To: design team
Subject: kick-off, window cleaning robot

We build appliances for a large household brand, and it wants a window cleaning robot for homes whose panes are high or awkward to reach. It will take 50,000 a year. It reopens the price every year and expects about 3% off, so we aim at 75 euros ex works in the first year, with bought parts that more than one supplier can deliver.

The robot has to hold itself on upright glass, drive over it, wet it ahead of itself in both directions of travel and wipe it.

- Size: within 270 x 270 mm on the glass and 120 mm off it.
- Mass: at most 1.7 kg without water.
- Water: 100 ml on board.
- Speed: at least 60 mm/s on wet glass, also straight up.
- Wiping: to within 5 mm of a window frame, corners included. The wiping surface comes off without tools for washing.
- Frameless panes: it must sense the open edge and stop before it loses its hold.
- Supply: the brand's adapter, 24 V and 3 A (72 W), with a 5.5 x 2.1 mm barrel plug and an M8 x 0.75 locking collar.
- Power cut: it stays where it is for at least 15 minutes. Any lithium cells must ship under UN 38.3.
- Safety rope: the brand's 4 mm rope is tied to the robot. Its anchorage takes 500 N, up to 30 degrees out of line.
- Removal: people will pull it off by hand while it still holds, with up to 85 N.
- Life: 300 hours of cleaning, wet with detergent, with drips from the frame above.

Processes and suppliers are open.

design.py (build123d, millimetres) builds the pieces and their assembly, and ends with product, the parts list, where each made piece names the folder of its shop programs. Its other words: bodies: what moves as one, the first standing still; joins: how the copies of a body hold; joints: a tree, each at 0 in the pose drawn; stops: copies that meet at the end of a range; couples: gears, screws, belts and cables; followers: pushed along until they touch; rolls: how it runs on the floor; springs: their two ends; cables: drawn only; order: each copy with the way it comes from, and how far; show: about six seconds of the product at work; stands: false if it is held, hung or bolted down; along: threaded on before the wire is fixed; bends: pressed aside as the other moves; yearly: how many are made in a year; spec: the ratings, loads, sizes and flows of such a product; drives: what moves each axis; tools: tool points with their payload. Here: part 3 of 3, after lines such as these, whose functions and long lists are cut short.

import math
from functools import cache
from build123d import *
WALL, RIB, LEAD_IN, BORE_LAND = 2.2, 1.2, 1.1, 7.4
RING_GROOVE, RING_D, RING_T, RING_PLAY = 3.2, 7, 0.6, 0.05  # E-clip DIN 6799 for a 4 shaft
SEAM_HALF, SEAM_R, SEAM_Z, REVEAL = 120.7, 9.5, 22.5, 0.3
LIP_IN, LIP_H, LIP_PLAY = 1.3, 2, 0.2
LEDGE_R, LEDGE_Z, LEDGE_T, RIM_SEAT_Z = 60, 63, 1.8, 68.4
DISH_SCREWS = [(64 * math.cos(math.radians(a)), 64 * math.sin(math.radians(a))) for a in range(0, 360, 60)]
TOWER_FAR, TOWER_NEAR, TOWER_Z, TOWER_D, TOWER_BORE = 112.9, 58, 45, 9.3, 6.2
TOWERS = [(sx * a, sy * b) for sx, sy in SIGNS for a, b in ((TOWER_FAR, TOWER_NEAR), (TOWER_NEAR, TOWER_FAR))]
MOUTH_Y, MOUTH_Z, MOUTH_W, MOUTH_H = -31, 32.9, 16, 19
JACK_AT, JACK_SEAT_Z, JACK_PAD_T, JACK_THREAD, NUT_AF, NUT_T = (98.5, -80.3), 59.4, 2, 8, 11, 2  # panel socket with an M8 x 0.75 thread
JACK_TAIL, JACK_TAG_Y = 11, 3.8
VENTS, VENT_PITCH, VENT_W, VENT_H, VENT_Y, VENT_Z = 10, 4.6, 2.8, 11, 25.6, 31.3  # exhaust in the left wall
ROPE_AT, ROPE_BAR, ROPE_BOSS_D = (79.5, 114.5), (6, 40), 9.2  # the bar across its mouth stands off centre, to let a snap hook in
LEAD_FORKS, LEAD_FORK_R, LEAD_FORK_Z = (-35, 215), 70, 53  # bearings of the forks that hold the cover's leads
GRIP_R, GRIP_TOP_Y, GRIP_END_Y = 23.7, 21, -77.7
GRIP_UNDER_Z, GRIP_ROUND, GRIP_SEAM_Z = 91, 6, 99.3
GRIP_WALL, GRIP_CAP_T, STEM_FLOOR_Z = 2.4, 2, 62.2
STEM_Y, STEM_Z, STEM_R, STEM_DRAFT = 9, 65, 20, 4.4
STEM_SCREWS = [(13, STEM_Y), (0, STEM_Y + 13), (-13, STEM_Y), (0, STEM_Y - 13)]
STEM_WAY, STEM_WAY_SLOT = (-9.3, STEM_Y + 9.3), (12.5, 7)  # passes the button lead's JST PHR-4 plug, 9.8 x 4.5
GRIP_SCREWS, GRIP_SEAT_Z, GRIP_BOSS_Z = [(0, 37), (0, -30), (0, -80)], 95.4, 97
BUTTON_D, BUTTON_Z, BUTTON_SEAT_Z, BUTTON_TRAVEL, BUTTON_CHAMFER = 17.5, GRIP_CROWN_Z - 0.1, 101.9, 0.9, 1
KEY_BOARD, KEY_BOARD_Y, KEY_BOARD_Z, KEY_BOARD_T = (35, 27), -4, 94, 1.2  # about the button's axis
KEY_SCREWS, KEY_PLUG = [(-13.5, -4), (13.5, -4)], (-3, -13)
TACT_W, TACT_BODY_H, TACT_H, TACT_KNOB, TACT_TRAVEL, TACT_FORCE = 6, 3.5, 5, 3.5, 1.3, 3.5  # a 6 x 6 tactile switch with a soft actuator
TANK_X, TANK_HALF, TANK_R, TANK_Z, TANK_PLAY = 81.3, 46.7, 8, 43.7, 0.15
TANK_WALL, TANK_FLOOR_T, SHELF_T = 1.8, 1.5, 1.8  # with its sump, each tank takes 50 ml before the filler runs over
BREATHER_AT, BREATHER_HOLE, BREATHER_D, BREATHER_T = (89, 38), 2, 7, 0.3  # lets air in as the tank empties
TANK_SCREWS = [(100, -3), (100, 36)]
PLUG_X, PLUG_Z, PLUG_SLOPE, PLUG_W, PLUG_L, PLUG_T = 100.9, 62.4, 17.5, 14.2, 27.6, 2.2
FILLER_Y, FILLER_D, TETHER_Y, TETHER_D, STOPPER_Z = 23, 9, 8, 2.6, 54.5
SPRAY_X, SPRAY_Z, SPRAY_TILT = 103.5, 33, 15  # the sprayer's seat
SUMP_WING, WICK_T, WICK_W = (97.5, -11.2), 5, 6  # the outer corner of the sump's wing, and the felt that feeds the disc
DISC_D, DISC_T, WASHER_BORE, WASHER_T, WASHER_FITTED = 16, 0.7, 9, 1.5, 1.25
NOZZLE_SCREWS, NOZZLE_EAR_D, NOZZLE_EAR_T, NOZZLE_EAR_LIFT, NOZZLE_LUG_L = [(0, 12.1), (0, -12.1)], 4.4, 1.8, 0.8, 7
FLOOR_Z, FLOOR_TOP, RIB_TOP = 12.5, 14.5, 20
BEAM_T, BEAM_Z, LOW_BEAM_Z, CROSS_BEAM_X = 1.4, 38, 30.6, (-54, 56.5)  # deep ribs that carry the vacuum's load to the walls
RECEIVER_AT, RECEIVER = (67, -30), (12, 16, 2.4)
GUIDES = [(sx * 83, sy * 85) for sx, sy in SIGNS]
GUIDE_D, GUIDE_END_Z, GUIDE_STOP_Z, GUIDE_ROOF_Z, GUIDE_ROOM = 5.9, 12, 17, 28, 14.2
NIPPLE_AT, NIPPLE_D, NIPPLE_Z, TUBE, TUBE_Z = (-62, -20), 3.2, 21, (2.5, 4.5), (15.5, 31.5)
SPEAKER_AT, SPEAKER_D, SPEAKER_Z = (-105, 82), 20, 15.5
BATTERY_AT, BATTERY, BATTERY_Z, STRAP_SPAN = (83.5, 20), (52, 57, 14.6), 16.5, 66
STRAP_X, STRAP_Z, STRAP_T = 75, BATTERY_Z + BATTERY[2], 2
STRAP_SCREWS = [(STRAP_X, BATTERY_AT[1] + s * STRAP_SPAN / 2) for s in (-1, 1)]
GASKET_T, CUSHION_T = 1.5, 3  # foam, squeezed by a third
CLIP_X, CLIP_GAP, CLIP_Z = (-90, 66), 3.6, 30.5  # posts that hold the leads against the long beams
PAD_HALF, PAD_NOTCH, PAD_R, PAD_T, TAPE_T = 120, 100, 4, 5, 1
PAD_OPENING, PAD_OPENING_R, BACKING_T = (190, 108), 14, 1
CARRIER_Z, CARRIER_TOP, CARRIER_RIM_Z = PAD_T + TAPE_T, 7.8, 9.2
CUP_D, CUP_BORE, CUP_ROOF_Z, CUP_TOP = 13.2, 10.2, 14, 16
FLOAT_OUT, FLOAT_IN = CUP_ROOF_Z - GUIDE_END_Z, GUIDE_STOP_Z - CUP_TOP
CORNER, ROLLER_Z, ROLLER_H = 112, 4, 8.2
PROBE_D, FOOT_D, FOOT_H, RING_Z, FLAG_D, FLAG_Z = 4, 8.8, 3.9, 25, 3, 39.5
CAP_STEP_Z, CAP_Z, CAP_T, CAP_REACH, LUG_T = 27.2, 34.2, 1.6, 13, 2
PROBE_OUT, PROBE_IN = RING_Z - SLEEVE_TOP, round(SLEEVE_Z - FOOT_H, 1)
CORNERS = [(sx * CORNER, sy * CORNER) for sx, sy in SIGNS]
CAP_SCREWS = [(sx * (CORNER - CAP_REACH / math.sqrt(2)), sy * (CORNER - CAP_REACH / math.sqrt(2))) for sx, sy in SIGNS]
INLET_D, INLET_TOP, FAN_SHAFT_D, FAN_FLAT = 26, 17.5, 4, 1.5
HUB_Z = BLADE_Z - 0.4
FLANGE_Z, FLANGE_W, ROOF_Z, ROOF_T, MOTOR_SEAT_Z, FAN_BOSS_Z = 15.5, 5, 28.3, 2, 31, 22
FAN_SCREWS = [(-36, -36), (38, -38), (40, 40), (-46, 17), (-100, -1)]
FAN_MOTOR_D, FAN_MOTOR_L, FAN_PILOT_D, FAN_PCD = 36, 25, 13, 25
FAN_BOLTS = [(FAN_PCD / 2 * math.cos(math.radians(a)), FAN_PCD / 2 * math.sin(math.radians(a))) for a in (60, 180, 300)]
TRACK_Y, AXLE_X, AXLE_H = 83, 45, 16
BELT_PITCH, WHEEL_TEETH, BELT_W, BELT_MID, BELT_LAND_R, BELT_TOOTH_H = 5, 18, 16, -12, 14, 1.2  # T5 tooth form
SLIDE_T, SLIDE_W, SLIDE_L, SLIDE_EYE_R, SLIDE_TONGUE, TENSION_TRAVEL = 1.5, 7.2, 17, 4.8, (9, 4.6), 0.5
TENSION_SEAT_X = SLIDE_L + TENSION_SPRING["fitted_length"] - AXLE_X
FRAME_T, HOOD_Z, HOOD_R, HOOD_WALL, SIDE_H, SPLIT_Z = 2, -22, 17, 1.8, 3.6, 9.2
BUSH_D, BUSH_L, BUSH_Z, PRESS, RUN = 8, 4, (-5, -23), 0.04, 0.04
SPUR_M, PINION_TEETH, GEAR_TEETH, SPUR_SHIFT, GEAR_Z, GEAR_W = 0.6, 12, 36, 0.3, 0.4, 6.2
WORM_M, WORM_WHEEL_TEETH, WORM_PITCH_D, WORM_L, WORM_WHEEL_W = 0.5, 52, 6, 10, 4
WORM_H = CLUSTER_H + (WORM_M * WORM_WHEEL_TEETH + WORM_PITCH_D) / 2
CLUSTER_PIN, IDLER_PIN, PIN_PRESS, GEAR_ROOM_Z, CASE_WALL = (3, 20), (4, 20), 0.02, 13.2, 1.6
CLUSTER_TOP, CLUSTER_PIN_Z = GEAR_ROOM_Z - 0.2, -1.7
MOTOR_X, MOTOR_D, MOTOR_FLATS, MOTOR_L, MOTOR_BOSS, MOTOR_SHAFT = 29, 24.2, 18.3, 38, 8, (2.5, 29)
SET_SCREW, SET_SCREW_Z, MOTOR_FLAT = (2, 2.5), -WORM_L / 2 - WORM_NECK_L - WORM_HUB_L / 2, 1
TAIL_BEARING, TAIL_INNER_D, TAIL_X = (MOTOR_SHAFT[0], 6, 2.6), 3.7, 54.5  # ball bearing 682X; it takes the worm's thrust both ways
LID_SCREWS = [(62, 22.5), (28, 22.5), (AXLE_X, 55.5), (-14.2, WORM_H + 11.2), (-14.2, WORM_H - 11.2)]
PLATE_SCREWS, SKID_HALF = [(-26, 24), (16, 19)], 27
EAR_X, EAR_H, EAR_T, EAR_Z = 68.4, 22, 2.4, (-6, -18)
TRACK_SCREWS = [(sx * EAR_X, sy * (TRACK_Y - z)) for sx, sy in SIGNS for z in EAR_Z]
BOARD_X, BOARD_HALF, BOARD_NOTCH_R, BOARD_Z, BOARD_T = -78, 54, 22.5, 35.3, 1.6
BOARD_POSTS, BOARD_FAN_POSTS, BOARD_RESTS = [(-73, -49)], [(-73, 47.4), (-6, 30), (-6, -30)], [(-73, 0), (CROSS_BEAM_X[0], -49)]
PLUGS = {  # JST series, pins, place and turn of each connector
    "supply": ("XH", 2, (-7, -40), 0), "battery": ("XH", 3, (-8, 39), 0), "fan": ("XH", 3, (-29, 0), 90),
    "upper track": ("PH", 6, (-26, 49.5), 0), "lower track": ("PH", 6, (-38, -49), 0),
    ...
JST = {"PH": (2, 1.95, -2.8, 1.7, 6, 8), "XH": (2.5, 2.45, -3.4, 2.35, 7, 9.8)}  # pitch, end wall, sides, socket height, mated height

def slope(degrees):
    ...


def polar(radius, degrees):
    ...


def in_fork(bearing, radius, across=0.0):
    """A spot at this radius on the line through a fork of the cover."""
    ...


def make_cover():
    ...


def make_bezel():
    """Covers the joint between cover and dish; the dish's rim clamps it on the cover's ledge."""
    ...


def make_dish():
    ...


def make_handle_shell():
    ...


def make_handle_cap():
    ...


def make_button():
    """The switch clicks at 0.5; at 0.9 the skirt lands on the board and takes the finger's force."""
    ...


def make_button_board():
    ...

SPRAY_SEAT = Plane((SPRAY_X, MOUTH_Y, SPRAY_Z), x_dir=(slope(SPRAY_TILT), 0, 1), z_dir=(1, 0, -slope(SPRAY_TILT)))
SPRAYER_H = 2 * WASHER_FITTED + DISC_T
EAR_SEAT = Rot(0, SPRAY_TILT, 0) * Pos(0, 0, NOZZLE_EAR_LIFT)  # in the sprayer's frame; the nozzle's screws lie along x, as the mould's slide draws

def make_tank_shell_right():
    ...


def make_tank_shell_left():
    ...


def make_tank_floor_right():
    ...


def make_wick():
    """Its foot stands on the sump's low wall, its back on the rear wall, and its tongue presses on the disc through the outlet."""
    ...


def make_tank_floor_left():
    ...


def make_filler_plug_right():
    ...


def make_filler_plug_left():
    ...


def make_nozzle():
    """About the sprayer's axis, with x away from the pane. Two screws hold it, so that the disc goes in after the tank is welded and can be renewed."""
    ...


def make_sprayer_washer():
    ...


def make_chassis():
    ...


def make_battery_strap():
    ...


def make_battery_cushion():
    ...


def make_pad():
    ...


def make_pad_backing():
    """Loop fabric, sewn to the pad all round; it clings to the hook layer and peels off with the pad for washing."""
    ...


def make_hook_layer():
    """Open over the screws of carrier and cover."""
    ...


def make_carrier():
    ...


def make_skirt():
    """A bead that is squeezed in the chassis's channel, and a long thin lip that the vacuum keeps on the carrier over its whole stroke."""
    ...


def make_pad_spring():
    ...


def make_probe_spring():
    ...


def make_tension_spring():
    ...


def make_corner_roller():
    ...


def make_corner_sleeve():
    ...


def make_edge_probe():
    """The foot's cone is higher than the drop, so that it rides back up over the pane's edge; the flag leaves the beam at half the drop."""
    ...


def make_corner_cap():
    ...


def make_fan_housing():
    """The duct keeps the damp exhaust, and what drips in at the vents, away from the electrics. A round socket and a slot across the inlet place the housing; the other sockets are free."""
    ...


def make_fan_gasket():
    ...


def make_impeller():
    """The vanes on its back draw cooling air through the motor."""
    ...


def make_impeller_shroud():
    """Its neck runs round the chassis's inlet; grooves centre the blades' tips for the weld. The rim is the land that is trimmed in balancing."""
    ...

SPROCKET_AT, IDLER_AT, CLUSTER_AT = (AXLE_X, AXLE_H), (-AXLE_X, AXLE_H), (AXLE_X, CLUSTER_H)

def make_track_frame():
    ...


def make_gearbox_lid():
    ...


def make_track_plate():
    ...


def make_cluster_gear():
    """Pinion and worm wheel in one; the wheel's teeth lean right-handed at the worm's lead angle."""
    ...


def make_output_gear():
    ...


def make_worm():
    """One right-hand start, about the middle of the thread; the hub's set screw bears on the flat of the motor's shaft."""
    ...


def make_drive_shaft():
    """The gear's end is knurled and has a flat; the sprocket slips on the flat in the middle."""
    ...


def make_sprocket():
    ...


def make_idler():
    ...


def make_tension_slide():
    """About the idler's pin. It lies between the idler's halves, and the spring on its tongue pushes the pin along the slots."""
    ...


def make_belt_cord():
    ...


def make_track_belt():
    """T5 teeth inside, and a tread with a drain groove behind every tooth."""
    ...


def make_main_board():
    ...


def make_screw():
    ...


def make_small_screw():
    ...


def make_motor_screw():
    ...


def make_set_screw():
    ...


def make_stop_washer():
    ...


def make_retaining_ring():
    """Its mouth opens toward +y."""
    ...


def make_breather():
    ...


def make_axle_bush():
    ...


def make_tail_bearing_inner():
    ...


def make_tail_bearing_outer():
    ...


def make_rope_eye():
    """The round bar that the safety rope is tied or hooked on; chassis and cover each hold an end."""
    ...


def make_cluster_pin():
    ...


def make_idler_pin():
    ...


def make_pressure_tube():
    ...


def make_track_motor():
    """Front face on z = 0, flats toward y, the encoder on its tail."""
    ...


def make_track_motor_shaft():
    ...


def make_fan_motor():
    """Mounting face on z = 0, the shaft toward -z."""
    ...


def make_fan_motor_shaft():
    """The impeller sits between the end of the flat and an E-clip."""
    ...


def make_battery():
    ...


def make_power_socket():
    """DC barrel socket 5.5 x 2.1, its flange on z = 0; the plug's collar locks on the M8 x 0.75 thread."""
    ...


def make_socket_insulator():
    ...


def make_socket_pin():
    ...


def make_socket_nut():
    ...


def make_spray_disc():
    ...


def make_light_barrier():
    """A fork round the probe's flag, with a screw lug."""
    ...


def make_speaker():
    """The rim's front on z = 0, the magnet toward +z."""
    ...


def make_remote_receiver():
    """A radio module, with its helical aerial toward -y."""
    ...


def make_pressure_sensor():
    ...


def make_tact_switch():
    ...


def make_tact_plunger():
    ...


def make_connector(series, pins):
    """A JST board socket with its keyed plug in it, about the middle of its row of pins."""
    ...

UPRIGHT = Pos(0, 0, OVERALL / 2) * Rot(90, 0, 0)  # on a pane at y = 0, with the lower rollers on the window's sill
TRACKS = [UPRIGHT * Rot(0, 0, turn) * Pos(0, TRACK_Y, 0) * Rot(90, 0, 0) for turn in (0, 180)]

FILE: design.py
CORNER_PLACES = [UPRIGHT * Pos(x, y) * Rot(0, 0, math.degrees(math.atan2(y, x))) for x, y in CORNERS]
SPRAYERS = [UPRIGHT * side * SPRAY_SEAT.location for side in (Pos(), Pos(0, 2 * MOUTH_Y) * Rot(0, 0, 180))]
ON_WORM_AXIS = Plane((0, WORM_H, SPLIT_Z), x_dir=(0, 1, 0), z_dir=(1, 0, 0)).location
KEY_PLACE = UPRIGHT * Pos(0, GRIP_TOP_Y, KEY_BOARD_Z)
JACK_PLACE = UPRIGHT * Pos(*JACK_AT, JACK_SEAT_Z - JACK_PAD_T)
FLIP, FACING = Rot(180, 0, 0), [Pos(), Rot(0, 180, 0)]


def over(spots, z, frame=UPRIGHT):
    """Places for screws that are driven toward -z."""
    return [frame * Pos(x, y, z) for x, y in spots]


def under(spots, z, frame=UPRIGHT):
    """Places for screws that are driven toward +z."""
    return [place * FLIP for place in over(spots, z, frame)]


def plug_places(series, pins):
    return [UPRIGHT * Pos(*spot, BOARD_Z + BOARD_T) * Rot(0, 0, turn) for s, n, spot, turn in PLUGS.values() if (s, n) == (series, pins)]


def copies(part, places):
    return [place * part for place in places]


SCREWS = {
    "cover": under(TOWERS, TOWER_Z - 2), "stem": under(STEM_SCREWS, STEM_FLOOR_Z), "tanks": under([(s * x, y) for s in (1, -1) for x, y in TANK_SCREWS], TANK_Z - SHELF_T),
    "fan": over(FAN_SCREWS, FAN_BOSS_Z + 1.8), "upper plate": under(PLATE_SCREWS, HOOD_Z - WALL, TRACKS[0]), "lower plate": under(PLATE_SCREWS, HOOD_Z - WALL, TRACKS[1]),
    "tracks": over(TRACK_SCREWS, EAR_H + EAR_T), "carrier": under(GUIDES, GUIDE_END_Z - 0.8), "corners": over(CAP_SCREWS, CAP_Z + CAP_T + LUG_T),
    "strap": over(STRAP_SCREWS, STRAP_Z + STRAP_T),
}
SMALL_SCREWS = {
    "dish": under(DISH_SCREWS, LEDGE_Z - LEDGE_T), "grip": under(GRIP_SCREWS, GRIP_SEAT_Z), "button board": under(KEY_SCREWS, 0, KEY_PLACE),
    "upper lid": over(LID_SCREWS, SPLIT_Z + CASE_WALL, TRACKS[0]), "lower lid": over(LID_SCREWS, SPLIT_Z + CASE_WALL, TRACKS[1]),
    "main board": over(BOARD_POSTS + BOARD_FAN_POSTS, BOARD_Z + BOARD_T),
}


if __name__ == "__main__":
    assembly = Compound(children=[
        UPRIGHT * make_chassis(),  # Chassis-1
        UPRIGHT * make_cover(),  # Cover-1
        UPRIGHT * make_bezel(),  # Bezel-1
        UPRIGHT * make_dish(),  # Dish-1
        UPRIGHT * make_handle_shell(),  # Handle shell-1
        UPRIGHT * make_handle_cap(),  # Handle cap-1
        UPRIGHT * Pos(0, GRIP_TOP_Y) * make_button(),  # Button-1
        KEY_PLACE * make_button_board(),  # Button board-1
        KEY_PLACE * Pos(0, 0, KEY_BOARD_T) * make_tact_switch(),  # Tact switch-1
        KEY_PLACE * Pos(0, 0, KEY_BOARD_T) * make_tact_plunger(),  # Tact plunger-1
        UPRIGHT * make_tank_shell_right(),  # Tank shell right-1
        UPRIGHT * make_tank_shell_left(),  # Tank shell left-1
        UPRIGHT * make_tank_floor_right(),  # Tank floor right-1
        UPRIGHT * make_tank_floor_left(),  # Tank floor left-1
        UPRIGHT * make_filler_plug_right(),  # Filler plug right-1
        UPRIGHT * make_filler_plug_left(),  # Filler plug left-1
        *copies(make_breather(), over([(s * BREATHER_AT[0], BREATHER_AT[1]) for s in (1, -1)], TANK_Z - BREATHER_T)),  # Breather
        *copies(make_wick(), [UPRIGHT * Pos(0, MOUTH_Y, SPRAY_Z) * side * Pos(SPRAY_X, 0, -WICK_T / 2) for side in FACING]),  # Wick
        *copies(make_nozzle(), SPRAYERS),  # Nozzle
        *copies(make_spray_disc(), [p * Pos(0, 0, WASHER_FITTED) for p in SPRAYERS]),  # Spray disc
        *copies(make_sprayer_washer(), [p * Pos(0, 0, z + (WASHER_FITTED - WASHER_T) / 2) for p in SPRAYERS for z in (0, WASHER_FITTED + DISC_T)]),  # Sprayer washer
        JACK_PLACE * make_power_socket(),  # Power socket-1
        JACK_PLACE * make_socket_insulator(),  # Socket insulator-1
        JACK_PLACE * make_socket_pin(),  # Socket pin-1
        JACK_PLACE * Pos(0, 0, JACK_PAD_T) * make_socket_nut(),  # Socket nut-1
        UPRIGHT * Pos(*RECEIVER_AT, FLOOR_TOP) * make_remote_receiver(),  # Remote receiver-1
        UPRIGHT * make_fan_housing(),  # Fan housing-1
        UPRIGHT * Pos(0, 0, (FLOOR_TOP + FLANGE_Z - GASKET_T) / 2) * make_fan_gasket(),  # Fan gasket-1
        UPRIGHT * Pos(0, 0, MOTOR_SEAT_Z) * make_fan_motor(),  # Fan motor-1
        UPRIGHT * Pos(0, 0, MOTOR_SEAT_Z) * make_fan_motor_shaft(),  # Fan motor shaft-1
        UPRIGHT * make_impeller(),  # Impeller-1
        UPRIGHT * make_impeller_shroud(),  # Impeller shroud-1
        *copies(make_track_frame(), TRACKS),  # Track frame
        *copies(make_gearbox_lid(), TRACKS),  # Gearbox lid
        *copies(make_track_plate(), TRACKS),  # Track plate
        *copies(make_track_motor(), [t * Pos(MOTOR_X, 0) * ON_WORM_AXIS for t in TRACKS]),  # Track motor
        *copies(make_track_motor_shaft(), [t * Pos(MOTOR_X, 0) * ON_WORM_AXIS for t in TRACKS]),  # Track motor shaft
        *copies(make_worm(), [t * Pos(AXLE_X, 0) * ON_WORM_AXIS for t in TRACKS]),  # Worm
        *copies(make_set_screw(), [t * Pos(AXLE_X + SET_SCREW_Z, WORM_H, SPLIT_Z + MOTOR_FLAT + SET_SCREW[1]) for t in TRACKS]),  # Set screw
        *copies(make_tail_bearing_inner(), [t * Pos(TAIL_X, 0) * ON_WORM_AXIS for t in TRACKS]),  # Tail bearing inner
        *copies(make_tail_bearing_outer(), [t * Pos(TAIL_X, 0) * ON_WORM_AXIS for t in TRACKS]),  # Tail bearing outer
        *copies(make_cluster_gear(), [t * Pos(*CLUSTER_AT) for t in TRACKS]),  # Cluster gear
        *copies(make_cluster_pin(), [t * Pos(*CLUSTER_AT, CLUSTER_PIN_Z) for t in TRACKS]),  # Cluster pin
        *copies(make_output_gear(), [t * Pos(*SPROCKET_AT, GEAR_Z) for t in TRACKS]),  # Output gear
        *copies(make_drive_shaft(), [t * Pos(*SPROCKET_AT) for t in TRACKS]),  # Drive shaft
        *copies(make_axle_bush(), [t * Pos(*SPROCKET_AT, z) for t in TRACKS for z in BUSH_Z]),  # Axle bush
        *copies(make_sprocket(), [t * Pos(*SPROCKET_AT, BELT_MID) * half for t in TRACKS for half in FACING]),  # Sprocket
        *copies(make_idler(), [t * Pos(*IDLER_AT, BELT_MID) * half for t in TRACKS for half in FACING]),  # Idler
        *copies(make_idler_pin(), [t * Pos(*IDLER_AT, BELT_MID - IDLER_PIN[1] / 2) for t in TRACKS]),  # Idler pin
        *copies(make_tension_slide(), [t * Pos(*IDLER_AT, BELT_MID - SLIDE_T / 2) for t in TRACKS]),  # Tension slide
        *copies(make_tension_spring(), [t * Pos(SLIDE_L - AXLE_X, AXLE_H, BELT_MID) * Rot(0, 90, 0) for t in TRACKS]),  # Tension spring
        *copies(make_track_belt(), [t * Pos(0, AXLE_H, BELT_MID) for t in TRACKS]),  # Track belt
        *copies(make_belt_cord(), [t * Pos(0, AXLE_H, BELT_MID) for t in TRACKS]),  # Belt cord
        UPRIGHT * make_carrier(),  # Carrier-1
        UPRIGHT * make_skirt(),  # Skirt-1
        UPRIGHT * Pos(0, 0, PAD_T) * make_hook_layer(),  # Hook layer-1
        UPRIGHT * Pos(0, 0, PAD_T - BACKING_T) * make_pad_backing(),  # Pad backing-1
        UPRIGHT * make_pad(),  # Pad-1
        *copies(make_pad_spring(), over(GUIDES, CUP_TOP)),  # Pad spring
        *copies(make_stop_washer(), under(GUIDES, GUIDE_END_Z)),  # Stop washer
        *copies(make_corner_roller(), CORNER_PLACES),  # Corner roller
        *copies(make_corner_sleeve(), CORNER_PLACES),  # Corner sleeve
        *copies(make_edge_probe(), CORNER_PLACES),  # Edge probe
        *copies(make_retaining_ring(), [*[p * Pos(0, 0, RING_Z) for p in CORNER_PLACES], UPRIGHT * Pos(0, 0, HUB_Z - RING_T)]),  # Retaining ring
        *copies(make_probe_spring(), over(CORNERS, RING_Z + RING_T)),  # Probe spring
        *copies(make_corner_cap(), CORNER_PLACES),  # Corner cap
        *copies(make_light_barrier(), [p * Pos(0, 0, CAP_Z + CAP_T) for p in CORNER_PLACES]),  # Light barrier
        UPRIGHT * Pos(0, 0, BOARD_Z) * make_main_board(),  # Main board-1
        UPRIGHT * Pos(*NIPPLE_AT, BOARD_Z) * FLIP * make_pressure_sensor(),  # Pressure sensor-1
        UPRIGHT * Pos(*NIPPLE_AT, TUBE_Z[0]) * make_pressure_tube(),  # Pressure tube-1
        *copies(make_connector("XH", 2), plug_places("XH", 2)),  # Connector XH2
        *copies(make_connector("XH", 3), plug_places("XH", 3)),  # Connector XH3
        *copies(make_connector("PH", 2), plug_places("PH", 2)),  # Connector PH2
        *copies(make_connector("PH", 3), plug_places("PH", 3)),  # Connector PH3
        *copies(make_connector("PH", 4), [*plug_places("PH", 4), KEY_PLACE * Pos(*KEY_PLUG) * Rot(0, 180, 0)]),  # Connector PH4
        *copies(make_connector("PH", 6), plug_places("PH", 6)),  # Connector PH6
        UPRIGHT * Pos(*BATTERY_AT, BATTERY_Z) * make_battery(),  # Battery-1
        UPRIGHT * Pos(*BATTERY_AT, FLOOR_TOP) * make_battery_cushion(),  # Battery cushion-1
        UPRIGHT * Pos(STRAP_X, BATTERY_AT[1], STRAP_Z) * make_battery_strap(),  # Battery strap-1
        UPRIGHT * Pos(*SPEAKER_AT, SPEAKER_Z) * make_speaker(),  # Speaker-1
        UPRIGHT * Pos(*ROPE_AT, FLOOR_TOP) * make_rope_eye(),  # Rope eye-1
        *copies(make_screw(), sum(SCREWS.values(), [])),  # Screw
        *copies(make_small_screw(), sum(SMALL_SCREWS.values(), [])),  # Small screw
        *copies(make_small_screw(), [place for p in SPRAYERS for place in over(NOZZLE_SCREWS, NOZZLE_EAR_T, p * EAR_SEAT)]),  # Nozzle screw
        *copies(make_motor_screw(), under(FAN_BOLTS, MOTOR_SEAT_Z - ROOF_T)),  # Motor screw
    ])


# ================================================================ Product
def at(x, y, z, frame=UPRIGHT):
    return [round(v, 3) for v in (frame * Pos(x, y, z)).position]


def way(x, y, z, frame=UPRIGHT):
    return [round(b - a, 3) for a, b in zip((frame * Pos()).position, (frame * Pos(x, y, z)).position)]


def names(piece, first, last=None):
    return [f"{piece}-{k}" for k in range(first, (last or first) + 1)]


def screws(group):
    piece, groups = ("Screw", SCREWS) if group in SCREWS else ("Small screw", SMALL_SCREWS)
    owners = [name for name, places in groups.items() for _ in places]
    return [f"{piece}-{k}" for k, name in enumerate(owners, 1) if name == group]


def halves(k):
    """The number and the name of each half of a track's wheels."""
    return [(2 * k - 1, "inner"), (2 * k, "outer")]


def made(piece, material, finish, **more):
    return {piece: {"folder": piece.lower().replace(" ", "_"), "material": material, "finish": finish, **more}}


def bought(piece, name, material, finish, grams, **more):
    return {piece: {"bought": name, "material": material, "finish": finish, "grams": grams, **more}}


def put(pieces, side=None, travel=30, **more):
    step = {"put": [pieces] if isinstance(pieces, str) else pieces, **more}
    return {**step, "from": side, "travel": travel} if side else step


def hinge(name, where, axis, on="chassis"):
    return {"name": name, "type": "hinge", "on": on, "moves": name, "at": where, "axis": axis}


def slide(name, where, axis, span, **more):
    return {"name": name, "type": "slide", "on": "chassis", "moves": name, "at": where, "axis": axis, "range": span, **more}


FRONT, BACK = way(0, 0, 1), way(0, 0, -1)
UNITS = [(1, "upper", TRACKS[0]), (2, "lower", TRACKS[1])]
SIDES = [(1, "right", 1), (2, "left", -1)]
WHITE, SMOKE, BLACK, GREY = "#e9e9f0 plastic", "#6b6b80 clear plastic", "black plastic", "#8a8a92 plastic"
TRACK_MOTOR = "brushed DC motor 290, 24 V 0.25 A, 7000 rpm at 4 mN m, stall 22 mN m, with Hall encoder"
FAN_MOTOR = "brushless DC motor 3625, vented, 1600 rpm/V, 11 to 24 V 50 W, 20000 rpm at 18 mN m, stainless shaft with flat and groove in two sealed ball bearings"
POWER_SOCKET = "DC barrel socket 5.5 x 2.1, M8 x 0.75, 24 V 5 A"
TACT_SWITCH = f"tactile switch 6 x 6 x 5 with soft actuator, surface mount, {TACT_FORCE} N, closes at 0.5 of 1.3 travel"
BALL_BEARING = "shielded ball bearing 682X, 2.5 x 6 x 2.6"
CONNECTORS = [f"Connector {s}{n}-{[v[:2] for v in PLUGS.values()][:k + 1].count((s, n))}" for k, (s, n, *_) in enumerate(PLUGS.values())]
STRIDE = 240
STRIDE_TURN = round(math.degrees(STRIDE / AXLE_H))


def track_steps(k, name, frame):
    inboard, outboard, along = way(0, 0, 1, frame), way(0, 0, -1, frame), way(1, 0, 0, frame)
    return [
        {"group": f"{name} belt", "steps": [put(f"Belt cord-{k}"), put(f"Track belt-{k}", in_place="poured")]},  # pressed and vulcanised over the cord in its mould
        {"group": f"{name} plate", "steps": [put(f"Track plate-{k}"), put(f"Axle bush-{2 * k}", inboard, 10)]},
        {"group": f"{name} tensioner", "steps": [put(f"Tension slide-{k}"), put(f"Tension spring-{k}", along, 15)]},
        {"group": f"{name} motor", "steps": [put([f"Track motor-{k}", f"Track motor shaft-{k}"]), put(f"Worm-{k}", along, 30), put(f"Set screw-{k}", inboard, 6),
                                             put([f"Tail bearing inner-{k}", f"Tail bearing outer-{k}"], along, 10)]},
        {"group": f"{name} track", "steps": [
            put(f"Track frame-{k}"), put([f"Axle bush-{2 * k - 1}", f"Idler pin-{k}"], outboard), put(f"Cluster pin-{k}", inboard), put(f"Drive shaft-{k}", outboard, 35),
            put([f"Sprocket-{2 * k - 1}", f"Idler-{2 * k - 1}"], outboard), put(f"@{name} belt", outboard), put(f"@{name} tensioner", outboard),
            put([f"Sprocket-{2 * k}", f"Idler-{2 * k}"], outboard), put(f"@{name} plate", outboard, 15), put(screws(f"{name} plate"), outboard, 15),
            put(f"Output gear-{k}", inboard), put(f"Cluster gear-{k}", inboard), put(f"@{name} motor", inboard),
            put(f"Gearbox lid-{k}", inboard), put(screws(f"{name} lid"), inboard, 20)]},  # 0.5 g of PTFE grease for plastics goes on worm and gears before the lid
    ]


def tank_steps(k, side, sign):
    out = way(0, 0, 1, SPRAYERS[k - 1])
    back = [-v for v in out]
    return [
        {"group": f"{side} sprayer", "steps": [put(f"Nozzle-{k}"), put(f"Sprayer washer-{2 * k}", back, 10), put(f"Spray disc-{k}", back, 10), put(f"Sprayer washer-{2 * k - 1}", back, 10)]},
        {"group": f"{side} tank", "steps": [put(f"Tank floor {side}-1"), put(f"Wick-{k}", FRONT), put(f"Tank shell {side}-1", FRONT), put(f"Breather-{k}", BACK, 10),
                                            put(f"@{side} sprayer", out), put(names("Nozzle screw", 2 * k - 1, 2 * k), way(sign, 0, 0)), put(f"Filler plug {side}-1", FRONT, 20)]},
    ]


def lead(plug, d, colours, start, heading, *path, terminals=None):
    """A wire for each pin, from pin 1 on, side by side from a part's terminals along the path into its plug on the main board. terminals: the step from one to the next."""
    series, pins, spot, turn = PLUGS[plug]
    points = [Vector(p) for p in (start, *path, (*spot, BOARD_Z + BOARD_T + JST[series][-1]))]
    ways = [Vector(heading).normalized(), *[(b - a).normalized() for a, b in zip(points, points[2:])], Vector(0, 0, -1)]
    sides = [Vector(a.Y - b.Y, b.X - a.X).normalized() * d for a, b in zip([points[0], *points], points[1:])]
    first, row = Vector(terminals or sides[0]), Vector(polar(JST[series][0], turn))
    hand = math.copysign(1, first.dot(sides[0]) or row.dot(sides[-1]))
    sides = [first, *[side * hand for side in sides[1:]], row]
    if row.dot(sides[-2]) < 0:  # half a twist before the plug
        sides[-2] = ways[-2].cross(sides[-2]).normalized() * d
    return [{"d": d, "finish": f"{colour} plastic", "through": [["chassis", at(*(p + s * (k - (pins - 1) / 2))), way(*w)] for p, w, s in zip(points, ways, sides)]}
            for k, colour in enumerate(colours.split())]


def clipped(x, side, z):
    """Between a post and the upper (1) or lower (-1) long beam, toward the middle."""
    return [(x + math.copysign(1, x) * step, side * (TOWER_NEAR + (BEAM_T + CLIP_GAP) / 2), z) for step in (3, -3)]


def forked(bearing, z):
    """Through a fork of the cover, toward the middle."""
    return [(*in_fork(bearing, LEAD_FORK_R + step), z) for step in (4, -4)]


def corner_lead(k, *path):
    return lead(f"corner {k}", 1, "red yellow black", tuple((UPRIGHT.inverse() * CORNER_PLACES[k - 1] * Pos(-5.2, 0, CAP_Z + CAP_T + 4.5)).position), UP, *path)

def sprayer_lead(k, side, sign, *path):
    rim = SPRAY_SEAT.from_local_coords((-DISC_D / 2, 0, SPRAYER_H / 2))
    return lead(f"{side} sprayer", 0.8, "red black", (sign * rim.X, rim.Y, rim.Z), (-sign * slope(SPRAY_TILT), 0, -1), (sign * 101.7, MOUTH_Y, 20.5), (sign * 102, -37, 17),
                (sign * 103, -47, 19), (sign * 98, -52.5, 28), (sign * 86, -52.5, 42), (sign * 72, -50, 54), *forked(LEAD_FORKS[k - 1], LEAD_FORK_Z + 5), *path)


UP, DOWN = (0, 0, 1), (0, 0, -1)
ENCODER_AT = (MOTOR_X - MOTOR_L - 3.6, TRACK_Y - SPLIT_Z - 8)
TRACK_COLOURS = "red black blue green yellow white"

product = {
    "name": "Window cleaning robot",
    "yearly": 50000,
    "pieces": {
        **made("Chassis", "ABS", WHITE), **made("Cover", "ABS", WHITE), **made("Dish", "ABS", WHITE), **made("Bezel", "ABS", "#a4a4b8 plastic"),
        **made("Handle shell", "ABS", WHITE), **made("Handle cap", "ABS", WHITE), **made("Button", "PC", "#c2c2d2 plastic"),
        **made("Tank shell right", "copolyester", SMOKE), **made("Tank shell left", "copolyester", SMOKE),
        **made("Tank floor right", "copolyester", GREY), **made("Tank floor left", "copolyester", GREY),
        **made("Filler plug right", "silicone", "#84a3c4 rubber"), **made("Filler plug left", "silicone", "#84a3c4 rubber"),
        **made("Nozzle", "copolyester", WHITE), **made("Sprayer washer", "silicone", "white rubber"), **made("Wick", "felt", "white felt"),
        **made("Fan housing", "PC-ABS", BLACK), **made("Fan gasket", "foam", "black foam"), **made("Impeller", "PA6-GF30", GREY), **made("Impeller shroud", "PA6-GF30", GREY),
        **made("Track frame", "PC-ABS", GREY), **made("Gearbox lid", "PC-ABS", GREY), **made("Track plate", "PC-ABS", GREY),
        **made("Worm", "brass C360", "brass"), **made("Cluster gear", "acetal (POM)", "white plastic"), **made("Output gear", "PA6", "#e6dcc0 plastic"),
        **made("Drive shaft", "stainless steel 303", "stainless steel"), **made("Sprocket", "acetal (POM)", "white plastic"), **made("Idler", "acetal (POM)", "white plastic"),
        **made("Track belt", "rubber EPDM", "black rubber"), **made("Tension slide", "stainless steel 304", "stainless steel"), **made("Tension spring", "stainless steel 304", "stainless steel"),
        **made("Carrier", "ABS", WHITE), **made("Skirt", "silicone", "#c8322c rubber"), **made("Hook layer", "fabric", "#3c3c48 fabric"), **made("Pad", "felt", "#77768c felt"),
        **made("Pad backing", "fabric", "#77768c fabric"), **made("Pad spring", "stainless steel 304", "stainless steel"), **made("Probe spring", "stainless steel 304", "stainless steel"),
        **made("Corner roller", "acetal (POM)", WHITE), **made("Corner sleeve", "PA6", WHITE), **made("Edge probe", "acetal (POM)", BLACK), **made("Corner cap", "ABS", BLACK),
        **made("Battery strap", "ABS", BLACK), **made("Battery cushion", "foam", "black foam"),
        **made("Main board", "FR4", "green plastic"), **made("Button board", "FR4", "green plastic"),
        **bought("Track motor", TRACK_MOTOR, "steel", "zinc steel", 58), **bought("Track motor shaft", TRACK_MOTOR, "steel", "steel", 2),
        **bought("Fan motor", FAN_MOTOR, "zinc steel", "zinc steel", 116,
                 threads=[{"male": False, "d": 3, "pitch": 0.5, "from": [x, y, 0], "to": [x, y, 5]} for x, y in FAN_BOLTS]),
        **bought("Fan motor shaft", FAN_MOTOR, "stainless steel", "stainless steel", 4),
        **bought("Battery", "lithium-ion pack 4S 14500, 14.8 V 650 mAh, with protection board and thermistor", "lithium cells", "#1f5fd0 plastic", 85),
        **bought("Power socket", POWER_SOCKET, "brass", "nickel", 3.5, threads=[{"male": True, "d": JACK_THREAD, "pitch": 0.75, "from": [0, 0, 0], "to": [0, 0, 6.5]}]),
        **bought("Socket insulator", POWER_SOCKET, "PBT", BLACK, 0.3), **bought("Socket pin", POWER_SOCKET, "brass", "nickel", 0.4),
        **bought("Socket nut", "thin panel nut M8 x 0.75, hexagon 11, 2 thick", "brass", "nickel", 0.9,
                 threads=[{"male": False, "d": JACK_THREAD, "pitch": 0.75, "from": [0, 0, 0], "to": [0, 0, NUT_T]}]),
        **bought("Spray disc", "piezo mesh atomiser disc 16 mm, 110 kHz 1.5 W, 200 ohm and 3 nF at resonance, with leads", "stainless steel", "stainless steel", 0.6),
        **bought("Light barrier", "slotted optical sensor 3.3 V, 4 mm gap, with screw lug and three leads", "PC", BLACK, 0.8),
        **bought("Speaker", "mylar voice speaker 20 mm, 8 ohm 0.5 W", "zinc steel", "zinc steel", 2.5),
        **bought("Remote receiver", "radio receiver module 433 MHz with helical aerial, 3.3 V, with three leads", "epoxy", "green plastic", 1.2),
        **bought("Pressure sensor", "pressure sensor XGZP6859D, -10 to 0 kPa, 3.3 V", "PPS", BLACK, 0.4),
        **bought("Pressure tube", "silicone tube 2.5 x 4.5, 16 long", "silicone", "white rubber", 0.25),
        **bought("Tact switch", TACT_SWITCH, "PA6", BLACK, 0.25), **bought("Tact plunger", TACT_SWITCH, "acetal (POM)", "grey plastic", 0.03),
        **{f"Connector {s}{n}": {"bought": f"JST {s} connector, {n} pins, board socket with its plug", "material": "PA6", "finish": "#f2eedd plastic", "grams": round(0.12 * n * JST[s][0], 1)}
           for s, n, *_ in PLUGS.values()},
        **bought("Axle bush", "sintered bronze bush 4 x 8 x 4", "sintered bronze", "bronze", 1),
        **bought("Tail bearing inner", BALL_BEARING, "bearing steel 100Cr6", "steel", 0.12), **bought("Tail bearing outer", BALL_BEARING, "bearing steel 100Cr6", "steel", 0.23),
        **bought("Belt cord", "aramid tension cord 0.6, wound endless, 270 x 12", "aramid cord", "#c9a83c fabric", 2),
        **bought("Breather", "self-adhesive vent 7 mm, waterproof membrane on a polyester backing", "PET", "white plastic", 0.02),
        "Retaining ring": {"bought": "DIN6799 3.2", "material": "stainless steel", "finish": "stainless steel"},
        **bought("Stop washer", "large washer ISO7093 M3, 9 x 0.8", "stainless steel", "stainless steel", 0.35),
        "Cluster pin": {"bought": "ISO2338 3x20"}, "Idler pin": {"bought": "ISO2338 4x20", "material": "stainless steel", "finish": "stainless steel"},
        "Rope eye": {"bought": "ISO2338 6x40", "material": "stainless steel", "finish": "stainless steel"},
        "Screw": {"bought": "TAPPING 2.9x9.5"}, "Small screw": {"bought": "TAPPING 2.2x6.5"}, "Motor screw": {"bought": "ISO7045 M3x6"},
        "Nozzle screw": {"bought": "TAPPING 2.2x6.5", "material": "stainless steel", "finish": "stainless steel"}, "Set screw": {"bought": "ISO4026 M2x2.5"},
    },
    "bodies": {
        "chassis": ["Chassis-1"],
        "fan": ["Fan motor shaft-1", "Impeller-1", "Impeller shroud-1", "Retaining ring-5"],
        **{f"{name} track": [f"Drive shaft-{k}", *names("Sprocket", 2 * k - 1, 2 * k), f"Output gear-{k}"] for k, name, _ in UNITS},
        **{f"{name} tensioner": [f"Tension slide-{k}", f"Idler pin-{k}"] for k, name, _ in UNITS},
        **{f"{name} {half} idler": [f"Idler-{n}"] for k, name, _ in UNITS for n, half in halves(k)},
        **{f"{name} cluster": [f"Cluster gear-{k}"] for k, name, _ in UNITS},
        **{f"{name} rotor": [f"Track motor shaft-{k}", f"Worm-{k}", f"Set screw-{k}", f"Tail bearing inner-{k}"] for k, name, _ in UNITS},
        "pad": ["Carrier-1", "Hook layer-1", "Pad backing-1", "Pad-1"],
        **{f"roller {k}": [f"Corner roller-{k}"] for k in range(1, 5)},
        **{f"probe {k}": [f"Edge probe-{k}", f"Retaining ring-{k}"] for k in range(1, 5)},
        "button": ["Button-1"],
        "switch": ["Tact plunger-1"],
    },
    "joins": [
        ["Impeller-1", "Fan motor shaft-1", "press"], ["Retaining ring-5", "Fan motor shaft-1", "snap"],
        *[[f"Retaining ring-{k}", f"Edge probe-{k}", "snap"] for k in range(1, 5)],
        *[[screw, "Fan motor-1", "glue"] for screw in names("Motor screw", 1, 3)], *[[f"Set screw-{k}", f"Worm-{k}", "glue"] for k, *_ in UNITS],  # thread lock
        ["Power socket-1", "Socket nut-1", "glue"],  # thread lock
        # The welds are ultrasonic. Their energy directors are drawn unmelted; in the weld the shroud and the tank's shell sink by their height
        ["Impeller shroud-1", "Impeller-1", "weld"],
        # Bushes and pins are shut in at both ends, so that their light press only centres them.
        *[join for k, *_ in UNITS for join in (
            [f"Output gear-{k}", f"Drive shaft-{k}", "press"], [f"Track belt-{k}", f"Belt cord-{k}", "overmould"],
            [f"Axle bush-{2 * k - 1}", f"Track frame-{k}", "press"], [f"Axle bush-{2 * k}", f"Track plate-{k}", "press"],
            [f"Cluster pin-{k}", f"Track frame-{k}", "press"], [f"Cluster pin-{k}", f"Gearbox lid-{k}", "press"], [f"Tail bearing inner-{k}", f"Track motor shaft-{k}", "press"])],
        *[join for k, side, _ in SIDES for join in (
            [f"Tank shell {side}-1", f"Tank floor {side}-1", "weld"], [f"Filler plug {side}-1", f"Tank shell {side}-1", "press"],
            [f"Breather-{k}", f"Tank floor {side}-1", "glue"])],
        *[[sleeve, "Chassis-1", "snap"] for sleeve in names("Corner sleeve", 1, 4)],
        ["Skirt-1", "Chassis-1", "press"], ["Hook layer-1", "Carrier-1", "glue"],
        ["Pad-1", "Pad backing-1", "sew"], ["Pad backing-1", "Hook layer-1", "linked"],  # loops on hooks; the pad peels off by hand for washing
        ["Speaker-1", "Chassis-1", "glue"], ["Remote receiver-1", "Chassis-1", "glue"], ["Battery cushion-1", "Chassis-1", "glue"],
        ["Pressure tube-1", "Chassis-1", "press"], ["Pressure tube-1", "Pressure sensor-1", "press"],
        ["Tact switch-1", "Button board-1", "solder"], ["Connector PH4-2", "Button board-1", "solder"], ["Pressure sensor-1", "Main board-1", "solder"],
        *[[connector, "Main board-1", "solder"] for connector in CONNECTORS],
    ],
    "joints": [
        hinge("fan", at(0, 0, MOTOR_SEAT_Z), FRONT),
        *[joint for k, name, frame in UNITS for joint in (
            hinge(f"{name} track", at(*SPROCKET_AT, BELT_MID, frame), way(0, 0, 1, frame)),
            slide(f"{name} tensioner", at(*IDLER_AT, BELT_MID, frame), way(1, 0, 0, frame), [0, TENSION_TRAVEL]),
            *[hinge(f"{name} {half} idler", at(*IDLER_AT, BELT_MID, frame), way(0, 0, 1, frame), f"{name} tensioner") for _, half in halves(k)],
            hinge(f"{name} cluster", at(*CLUSTER_AT, SPLIT_Z, frame), way(0, 0, 1, frame)), hinge(f"{name} rotor", at(MOTOR_X, WORM_H, SPLIT_Z, frame), way(1, 0, 0, frame)))],
        slide("pad", at(0, 0, CUP_TOP), FRONT, [-FLOAT_OUT, FLOAT_IN], holds_by="load"),
        *[hinge(f"roller {k}", at(x, y, ROLLER_Z + ROLLER_H / 2), FRONT) for k, (x, y) in enumerate(CORNERS, 1)],
        *[slide(f"probe {k}", at(x, y, FLOOR_Z), FRONT, [-PROBE_OUT, PROBE_IN], holds_by="load") for k, (x, y) in enumerate(CORNERS, 1)],
        slide("button", at(0, GRIP_TOP_Y, BUTTON_SEAT_Z), BACK, [0, BUTTON_TRAVEL]),
        slide("switch", at(0, GRIP_TOP_Y, KEY_BOARD_Z + KEY_BOARD_T + TACT_H), BACK, [0, BUTTON_TRAVEL]),
    ],
    "stops": [
        {"joint": "pad", "at": -FLOAT_OUT, "between": ["Carrier-1", "Stop washer-1"]}, {"joint": "pad", "at": FLOAT_IN, "between": ["Carrier-1", "Chassis-1"]},
        *[{"joint": f"probe {k}", "at": end, "between": [f"{stop}-{k}", f"Corner sleeve-{k}"]} for k in range(1, 5) for end, stop in ((-PROBE_OUT, "Retaining ring"), (PROBE_IN, "Edge probe"))],
        *[{"joint": f"{name} tensioner", "at": end, "between": pair} for k, name, _ in UNITS
          for end, pair in ((0, [f"Idler-{2 * k}", f"Track belt-{k}"]), (TENSION_TRAVEL, [f"Idler pin-{k}", f"Track frame-{k}"]))],
        {"joint": "button", "at": 0, "between": ["Button-1", "Handle cap-1"]}, {"joint": "button", "at": BUTTON_TRAVEL, "between": ["Button-1", "Button board-1"]},
    ],
    "couples": [couple for k, name, _ in UNITS for couple in (
        {"follows": f"{name} cluster", "drive": f"{name} track", "ratio": -GEAR_TEETH / PINION_TEETH, "between": [f"Cluster gear-{k}", f"Output gear-{k}"]},
        {"follows": f"{name} rotor", "drive": f"{name} cluster", "ratio": WORM_WHEEL_TEETH, "between": [f"Worm-{k}", f"Cluster gear-{k}"]},
        *[{"follows": f"{name} {half} idler", "drive": f"{name} track", "between": [f"Idler-{n}", f"Sprocket-{n}"], "belt": f"Track belt-{k}"} for n, half in halves(k)])],
    "followers": [{"joint": "switch", "between": ["Tact plunger-1", "Button-1"], "toward": -1}],
    "bends": [["Skirt-1", "Carrier-1"]],
    "springs": [
        *[{"copy": f"Pad spring-{k}", "from": ["chassis", at(x, y, GUIDE_ROOF_Z)], "to": ["pad", at(x, y, CUP_TOP)]} for k, (x, y) in enumerate(GUIDES, 1)],
        *[{"copy": f"Probe spring-{k}", "from": ["chassis", at(x, y, CAP_Z)], "to": [f"probe {k}", at(x, y, RING_Z + RING_T)]} for k, (x, y) in enumerate(CORNERS, 1)],
        *[{"copy": f"Tension spring-{k}", "from": ["chassis", at(TENSION_SEAT_X, AXLE_H, BELT_MID, frame)], "to": [f"{name} tensioner", at(SLIDE_L - AXLE_X, AXLE_H, BELT_MID, frame)]}
          for k, name, frame in UNITS],
    ],
    # Rails: 24 V 3 A from the socket through a 4 A fuse; 14.8 V 3 A from the battery through its own fuse; diodes join both to the motor rail.
    # The controller switches the battery and its level divider on before the fan starts, and off at a long press; a charger gives it 0.2 A up to 16.4 V and reads its thermistor.
    # From the motor rail a step-down converter gives 5 V 1 A for the voice, and from that a regulator 3.3 V 0.2 A for the controller and the sensors.
    # Fan motor: sensorless three-phase driver, limited to 4 A, by "fan". Track motors: an H-bridge each, limited to 0.6 A, by "upper track" and "lower track",
    # which also carry the encoders' 3.3 V and two channels. Spray discs: half a bridge on the motor rail and a resonant step-up each, by "right sprayer" and "left sprayer".
    # Light barriers and remote receiver: 3.3 V and an input each, by "corner 1" to "corner 4" and "receiver". Speaker: the voice chip, by "speaker".
    # Button and its lamps: an input and an output, by "button"; a press stops the tracks. Pressure and inertial sensors are on the board.
    # The leads of socket, sprayers and button stay with the cover; their loops let it stand 75 mm off while they are plugged in.
    "cables": [
        *lead("supply", 1.5, "red black", (JACK_AT[0], JACK_AT[1] - JACK_TAG_Y / 2, JACK_SEAT_Z - JACK_PAD_T - JACK_TAIL), DOWN, (93, JACK_AT[1] - JACK_TAG_Y / 2, 38), (84, -73, 39),
              (73, -56, 48), *forked(LEAD_FORKS[0], LEAD_FORK_Z + 2), (50, -27, 52), (58, -14, 48), (61, 2, 46), (50, 12, 45), (37, 4, 45), (32, -16, 46), (20, -34, 52), (2, -40, 56),
              terminals=(0, -JACK_TAG_Y, 0)),
        *lead("battery", 1.5, "red white black", (63, 36, STRAP_Z), UP, (60.5, 36, 39), (52, 36, 43), (25, 38, 47), (0, 39, 55)),
        *lead("fan", 1.5, "yellow red blue", (-FAN_MOTOR_D / 2, 0, 52.5), (-1, 0, 0), (-25.5, 0, 52), terminals=(0, 1.5, 0)),
        *lead("upper track", 1, TRACK_COLOURS, (*ENCODER_AT, WORM_H), (0, -1, 0), (-13, 57, 51), (-19, 52, 52), terminals=UP),
        *lead("lower track", 1, TRACK_COLOURS, (-ENCODER_AT[0], -ENCODER_AT[1], WORM_H), (0, 1, 0), (12, -56, 49), (4, -52, 52), (-15, -56, 57), (-33, -54, 54), terminals=UP),
        *corner_lead(1, (101, 101, 47), (86, 80, 39), (78, 63, 28), *clipped(CLIP_X[1], 1, 25), (54, 61, 31), (45, 60, 41), (30, 53, 44), (6, 51, 50), (-4, 50, 52)),
        *corner_lead(2, (-103, 101, 47), (-102, 80, 35), (-101, 64, 28), *clipped(CLIP_X[0], 1, 26), (-78, 61, 30), (-71, 60, 43), (-65, 54, 52)),
        *corner_lead(3, (-103, -101, 47), (-102, -80, 35), (-101, -64, 28), *clipped(CLIP_X[0], -1, 26), (-78, -61, 33), (-72, -60, 44), (-65, -54, 51)),
        *corner_lead(4, (101, -102, 47), (82, -92, 42), (77, -63, 29), *clipped(CLIP_X[1], -1, 25), (54, -61, 31), (45, -60, 41), (30, -54, 43), (6, -53, 45), (-6, -53.5, 49), (-17, -51, 52)),
        *sprayer_lead(*SIDES[0], (46, -30, 57), (53, -15, 54), (56, 0, 51), (48, 7, 50), (40, 1, 50), (32, -14, 52), (16, -28, 55), (-10, -33, 55), (-31, -38, 53)),
        *sprayer_lead(*SIDES[1], (-45, -30, 55), (-38, -18, 52), (-42, -4, 52), (-56, 3, 52), (-69, -4, 52), (-73, -17, 53), (-73, -28, 53)),
        *lead("speaker", 1, "red black", (SPEAKER_AT[0], SPEAKER_AT[1] - 6.2, SPEAKER_Z + 2.5), UP, (-106, 71, 27), (-103, 62, 32), *clipped(CLIP_X[0], 1, 29), (-81, 61, 35),
              (-78, 58, 45), (-74, 49, 53), (-73, 41, 53)),
        *lead("receiver", 1, "red yellow black", (RECEIVER_AT[0], RECEIVER_AT[1] + 6, FLOOR_TOP + RECEIVER[2]), UP, (64, -25, 33), (57, -29, 41.5), (40, -41, 41), (14, -47, 47), (-3, -48, 52)),
        *lead("button", 1, "red yellow blue black", (KEY_PLUG[0], GRIP_TOP_Y + KEY_PLUG[1], KEY_BOARD_Z - JST["PH"][-1]), DOWN, (-6.5, 14.5, 77), (STEM_WAY[0] + 0.3, STEM_WAY[1] - 0.4, STEM_Z + 3),
              (STEM_WAY[0] - 0.3, STEM_WAY[1] + 0.4, STEM_Z - 3), (-15, 24.5, 55), (-28, 24, 52), (-44, 13, 52), (-60, 15, 52), (-63, 29, 52), (-53, 38, 53), (-45, 44.5, 53.5),
              terminals=(-JST["PH"][0], 0, 0)),
    ],
    # Fan: 6 mN m an ampere. The controller holds 2.8 kPa by the pressure sensor: with 5 l/s of leakage, 18800 rpm (blade tips 71 m/s), 15.5 mN m, 2.6 A, 38 W.
    # About 0.7 l/s of air from inside the cover passes through its motor and takes the 7.5 W of loss out with the exhaust.
    # In a power cut it stands and holds 2.2 kPa, 21 N on wetted glass: 16400 rpm need 11.5 V, and the pack gives 12 V at 3.3 V a cell; 26 W last 21 minutes.
    "drives": [
        *[{"joint": f"{name} track", "by": [f"Track motor-{k}", f"Track motor shaft-{k}"], "rated": 0.25, "peak": 0.6, "speed": 270} for k, name, _ in UNITS],
        {"joint": "fan", "by": ["Fan motor-1", "Fan motor shaft-1"], "rated": 0.018, "peak": 0.02, "speed": 120000},
    ],
    "tools": [{"on": "Pad-1", "at": at(0, 0, 0), "payload_kg": 0.1}],  # the payload is the water, which lies in the two tanks
    "rolls": {"along": [1, 0, 0], "wheels": [["roller 3", "Corner roller-3"], ["roller 4", "Corner roller-4"]]},
    "stands": False,
    "order": [
        *[step for unit in UNITS for step in track_steps(*unit)],
        *[step for side in SIDES for step in tank_steps(*side)],
        {"group": "impeller", "steps": [put("Impeller-1"), put("Impeller shroud-1", BACK, 10)]},  # welded, then balanced to G6.3 by trimming the shroud's rim
        {"group": "fan", "steps": [put("Fan housing-1"), put(["Fan motor-1", "Fan motor shaft-1"], FRONT), put(names("Motor screw", 1, 3), BACK), put("@impeller", BACK),
                                   put("Retaining ring-5", way(0, -1, 0), 6)]},
        {"group": "main board", "steps": [put("Main board-1"), put(CONNECTORS, FRONT, 10), put("Pressure sensor-1", BACK, 10)]},
        {"group": "button board", "steps": [put("Button board-1"), put(["Tact switch-1", "Tact plunger-1"], FRONT, 10), put("Connector PH4-2", BACK, 10)]},
        {"group": "handle", "steps": [put("Handle cap-1"), put("Button-1", BACK, 15), put("@button board", BACK, 15), put(screws("button board"), BACK, 15),
                                      put("Handle shell-1", BACK), put(screws("grip"), BACK, 15), put("Dish-1", BACK), put(screws("stem"), BACK, 15)]},
        {"group": "cover", "steps": [put("Cover-1"), put("Socket nut-1", FRONT, 15), put(["Power socket-1", "Socket insulator-1", "Socket pin-1"], BACK, 50),
                                     put("Bezel-1", FRONT, 15), put("@handle", FRONT, 15), put(screws("dish"), BACK, 50),
                                     put("@right tank", FRONT, 55), put("@left tank", FRONT, 55), put(screws("tanks"), BACK, 35)]},
        *[{"group": f"corner {k}", "steps": [put(f"Corner sleeve-{k}"), put(f"Corner roller-{k}", FRONT, 25)]} for k in range(1, 5)],
        put("Chassis-1"), *[put(f"@corner {k}", BACK, 15) for k in range(1, 5)],
        put(names("Edge probe", 1, 4), BACK, 45), *[put(f"Retaining ring-{k}", way(0, -1, 0, place), 8) for k, place in enumerate(CORNER_PLACES, 1)],
        *[put(names(piece, 1, 4), FRONT, 50) for piece in ("Probe spring", "Corner cap", "Light barrier")], put(screws("corners"), FRONT),
        put("Fan gasket-1", FRONT, 35), put("@fan", FRONT, 35), put(screws("fan"), FRONT, 50),
        put("@upper track", FRONT, 50), put("@lower track", FRONT, 50), put(screws("tracks"), FRONT, 50),
        put(["Speaker-1", "Remote receiver-1", "Battery cushion-1", "Rope eye-1", "Pressure tube-1"], FRONT, 50),
        put("Battery-1", FRONT, 50), put("Battery strap-1", FRONT, 35), put(screws("strap"), FRONT, 40),
        put("@main board", FRONT, 40), put(screws("main board"), FRONT, 35),
        put("@cover", FRONT, 50), put(screws("cover"), BACK, 50),
        put("Skirt-1", BACK, 15), put(names("Pad spring", 1, 4), BACK), put("Carrier-1", BACK, 20), put(names("Stop washer", 1, 4), BACK, 15), put(screws("carrier"), BACK, 25),
        {"group": "pad", "steps": [put("Pad backing-1"), put("Pad-1", BACK, 10)]}, put("Hook layer-1", BACK, 10), put("@pad", BACK, 10),
    ],
    "show": [
        {"move": {"pad": -FLOAT_OUT}, "seconds": 0.3}, {"move": {"button": BUTTON_TRAVEL}, "seconds": 0.3},
        {"move": {"button": 0, "fan": 1080, "pad": 0}, "light": True, "seconds": 0.8},
        {"move": {"roll": STRIDE, "upper track": -STRIDE_TURN, "lower track": STRIDE_TURN, "fan": 5400}, "seconds": 2.4, "steady": True},
        {"move": {"probe 1": -PROBE_OUT, "probe 4": -PROBE_OUT, "fan": 6120}, "seconds": 0.4, "steady": True},
        {"move": {"roll": 0, "upper track": 0, "lower track": 0, "probe 1": 0, "probe 4": 0, "fan": 10440}, "seconds": 2.4, "steady": True},
    ],
    "spec": {
        "size": [245, 105, 245], "grams": 1500, "volts": 24, "watts": 72,
        "work": [{"drive": "button", "by": "finger", "out": "switch", "travel": BUTTON_TRAVEL, "newtons": TACT_FORCE}],
        # The safety rope, a loose accessory, stops a fall of its own length with 500 N, which a tumbling robot takes up to 30 degrees out of line.
        # The handle pulls the robot off the pane against 2.8 kPa, and these load the floor inside the skirt.
        "loads": [*[{"on": "Rope eye-1", "newtons": 500, "way": way(0, *polar(1, lean)), "at": at(*ROPE_AT, (SEAM_Z + LIP_H + TOWER_Z) / 2)} for lean in (0, 30)],
                  {"on": "Handle shell-1", "newtons": 85, "way": FRONT, "at": at(0, -30, GRIP_UNDER_Z)},
                  {"on": "Chassis-1", "newtons": 69, "way": BACK, "at": at(INLET_D / 2 + 1, 0, FLOOR_TOP)},
                  *[{"joint": f"{name} track", "newton_metres": 0.6} for _, name, _ in UNITS]],
        "flows": [{"of": "air", "bar": 0.028, "in": at(0, 0, CARRIER_TOP - 0.5), "out": at(WALL - SEAM_HALF, VENT_Y + VENT_PITCH / 2, VENT_Z), "bore": 2},
                  *[{"of": "water", "bar": 0.01, "in": at(sign * PLUG_X, FILLER_Y, STOPPER_Z - 3), "out": at(sign * (SPRAY_X - 5), MOUTH_Y + WICK_W, SPRAY_Z), "bore": 5} for *_, sign in SIDES]],
    },
}
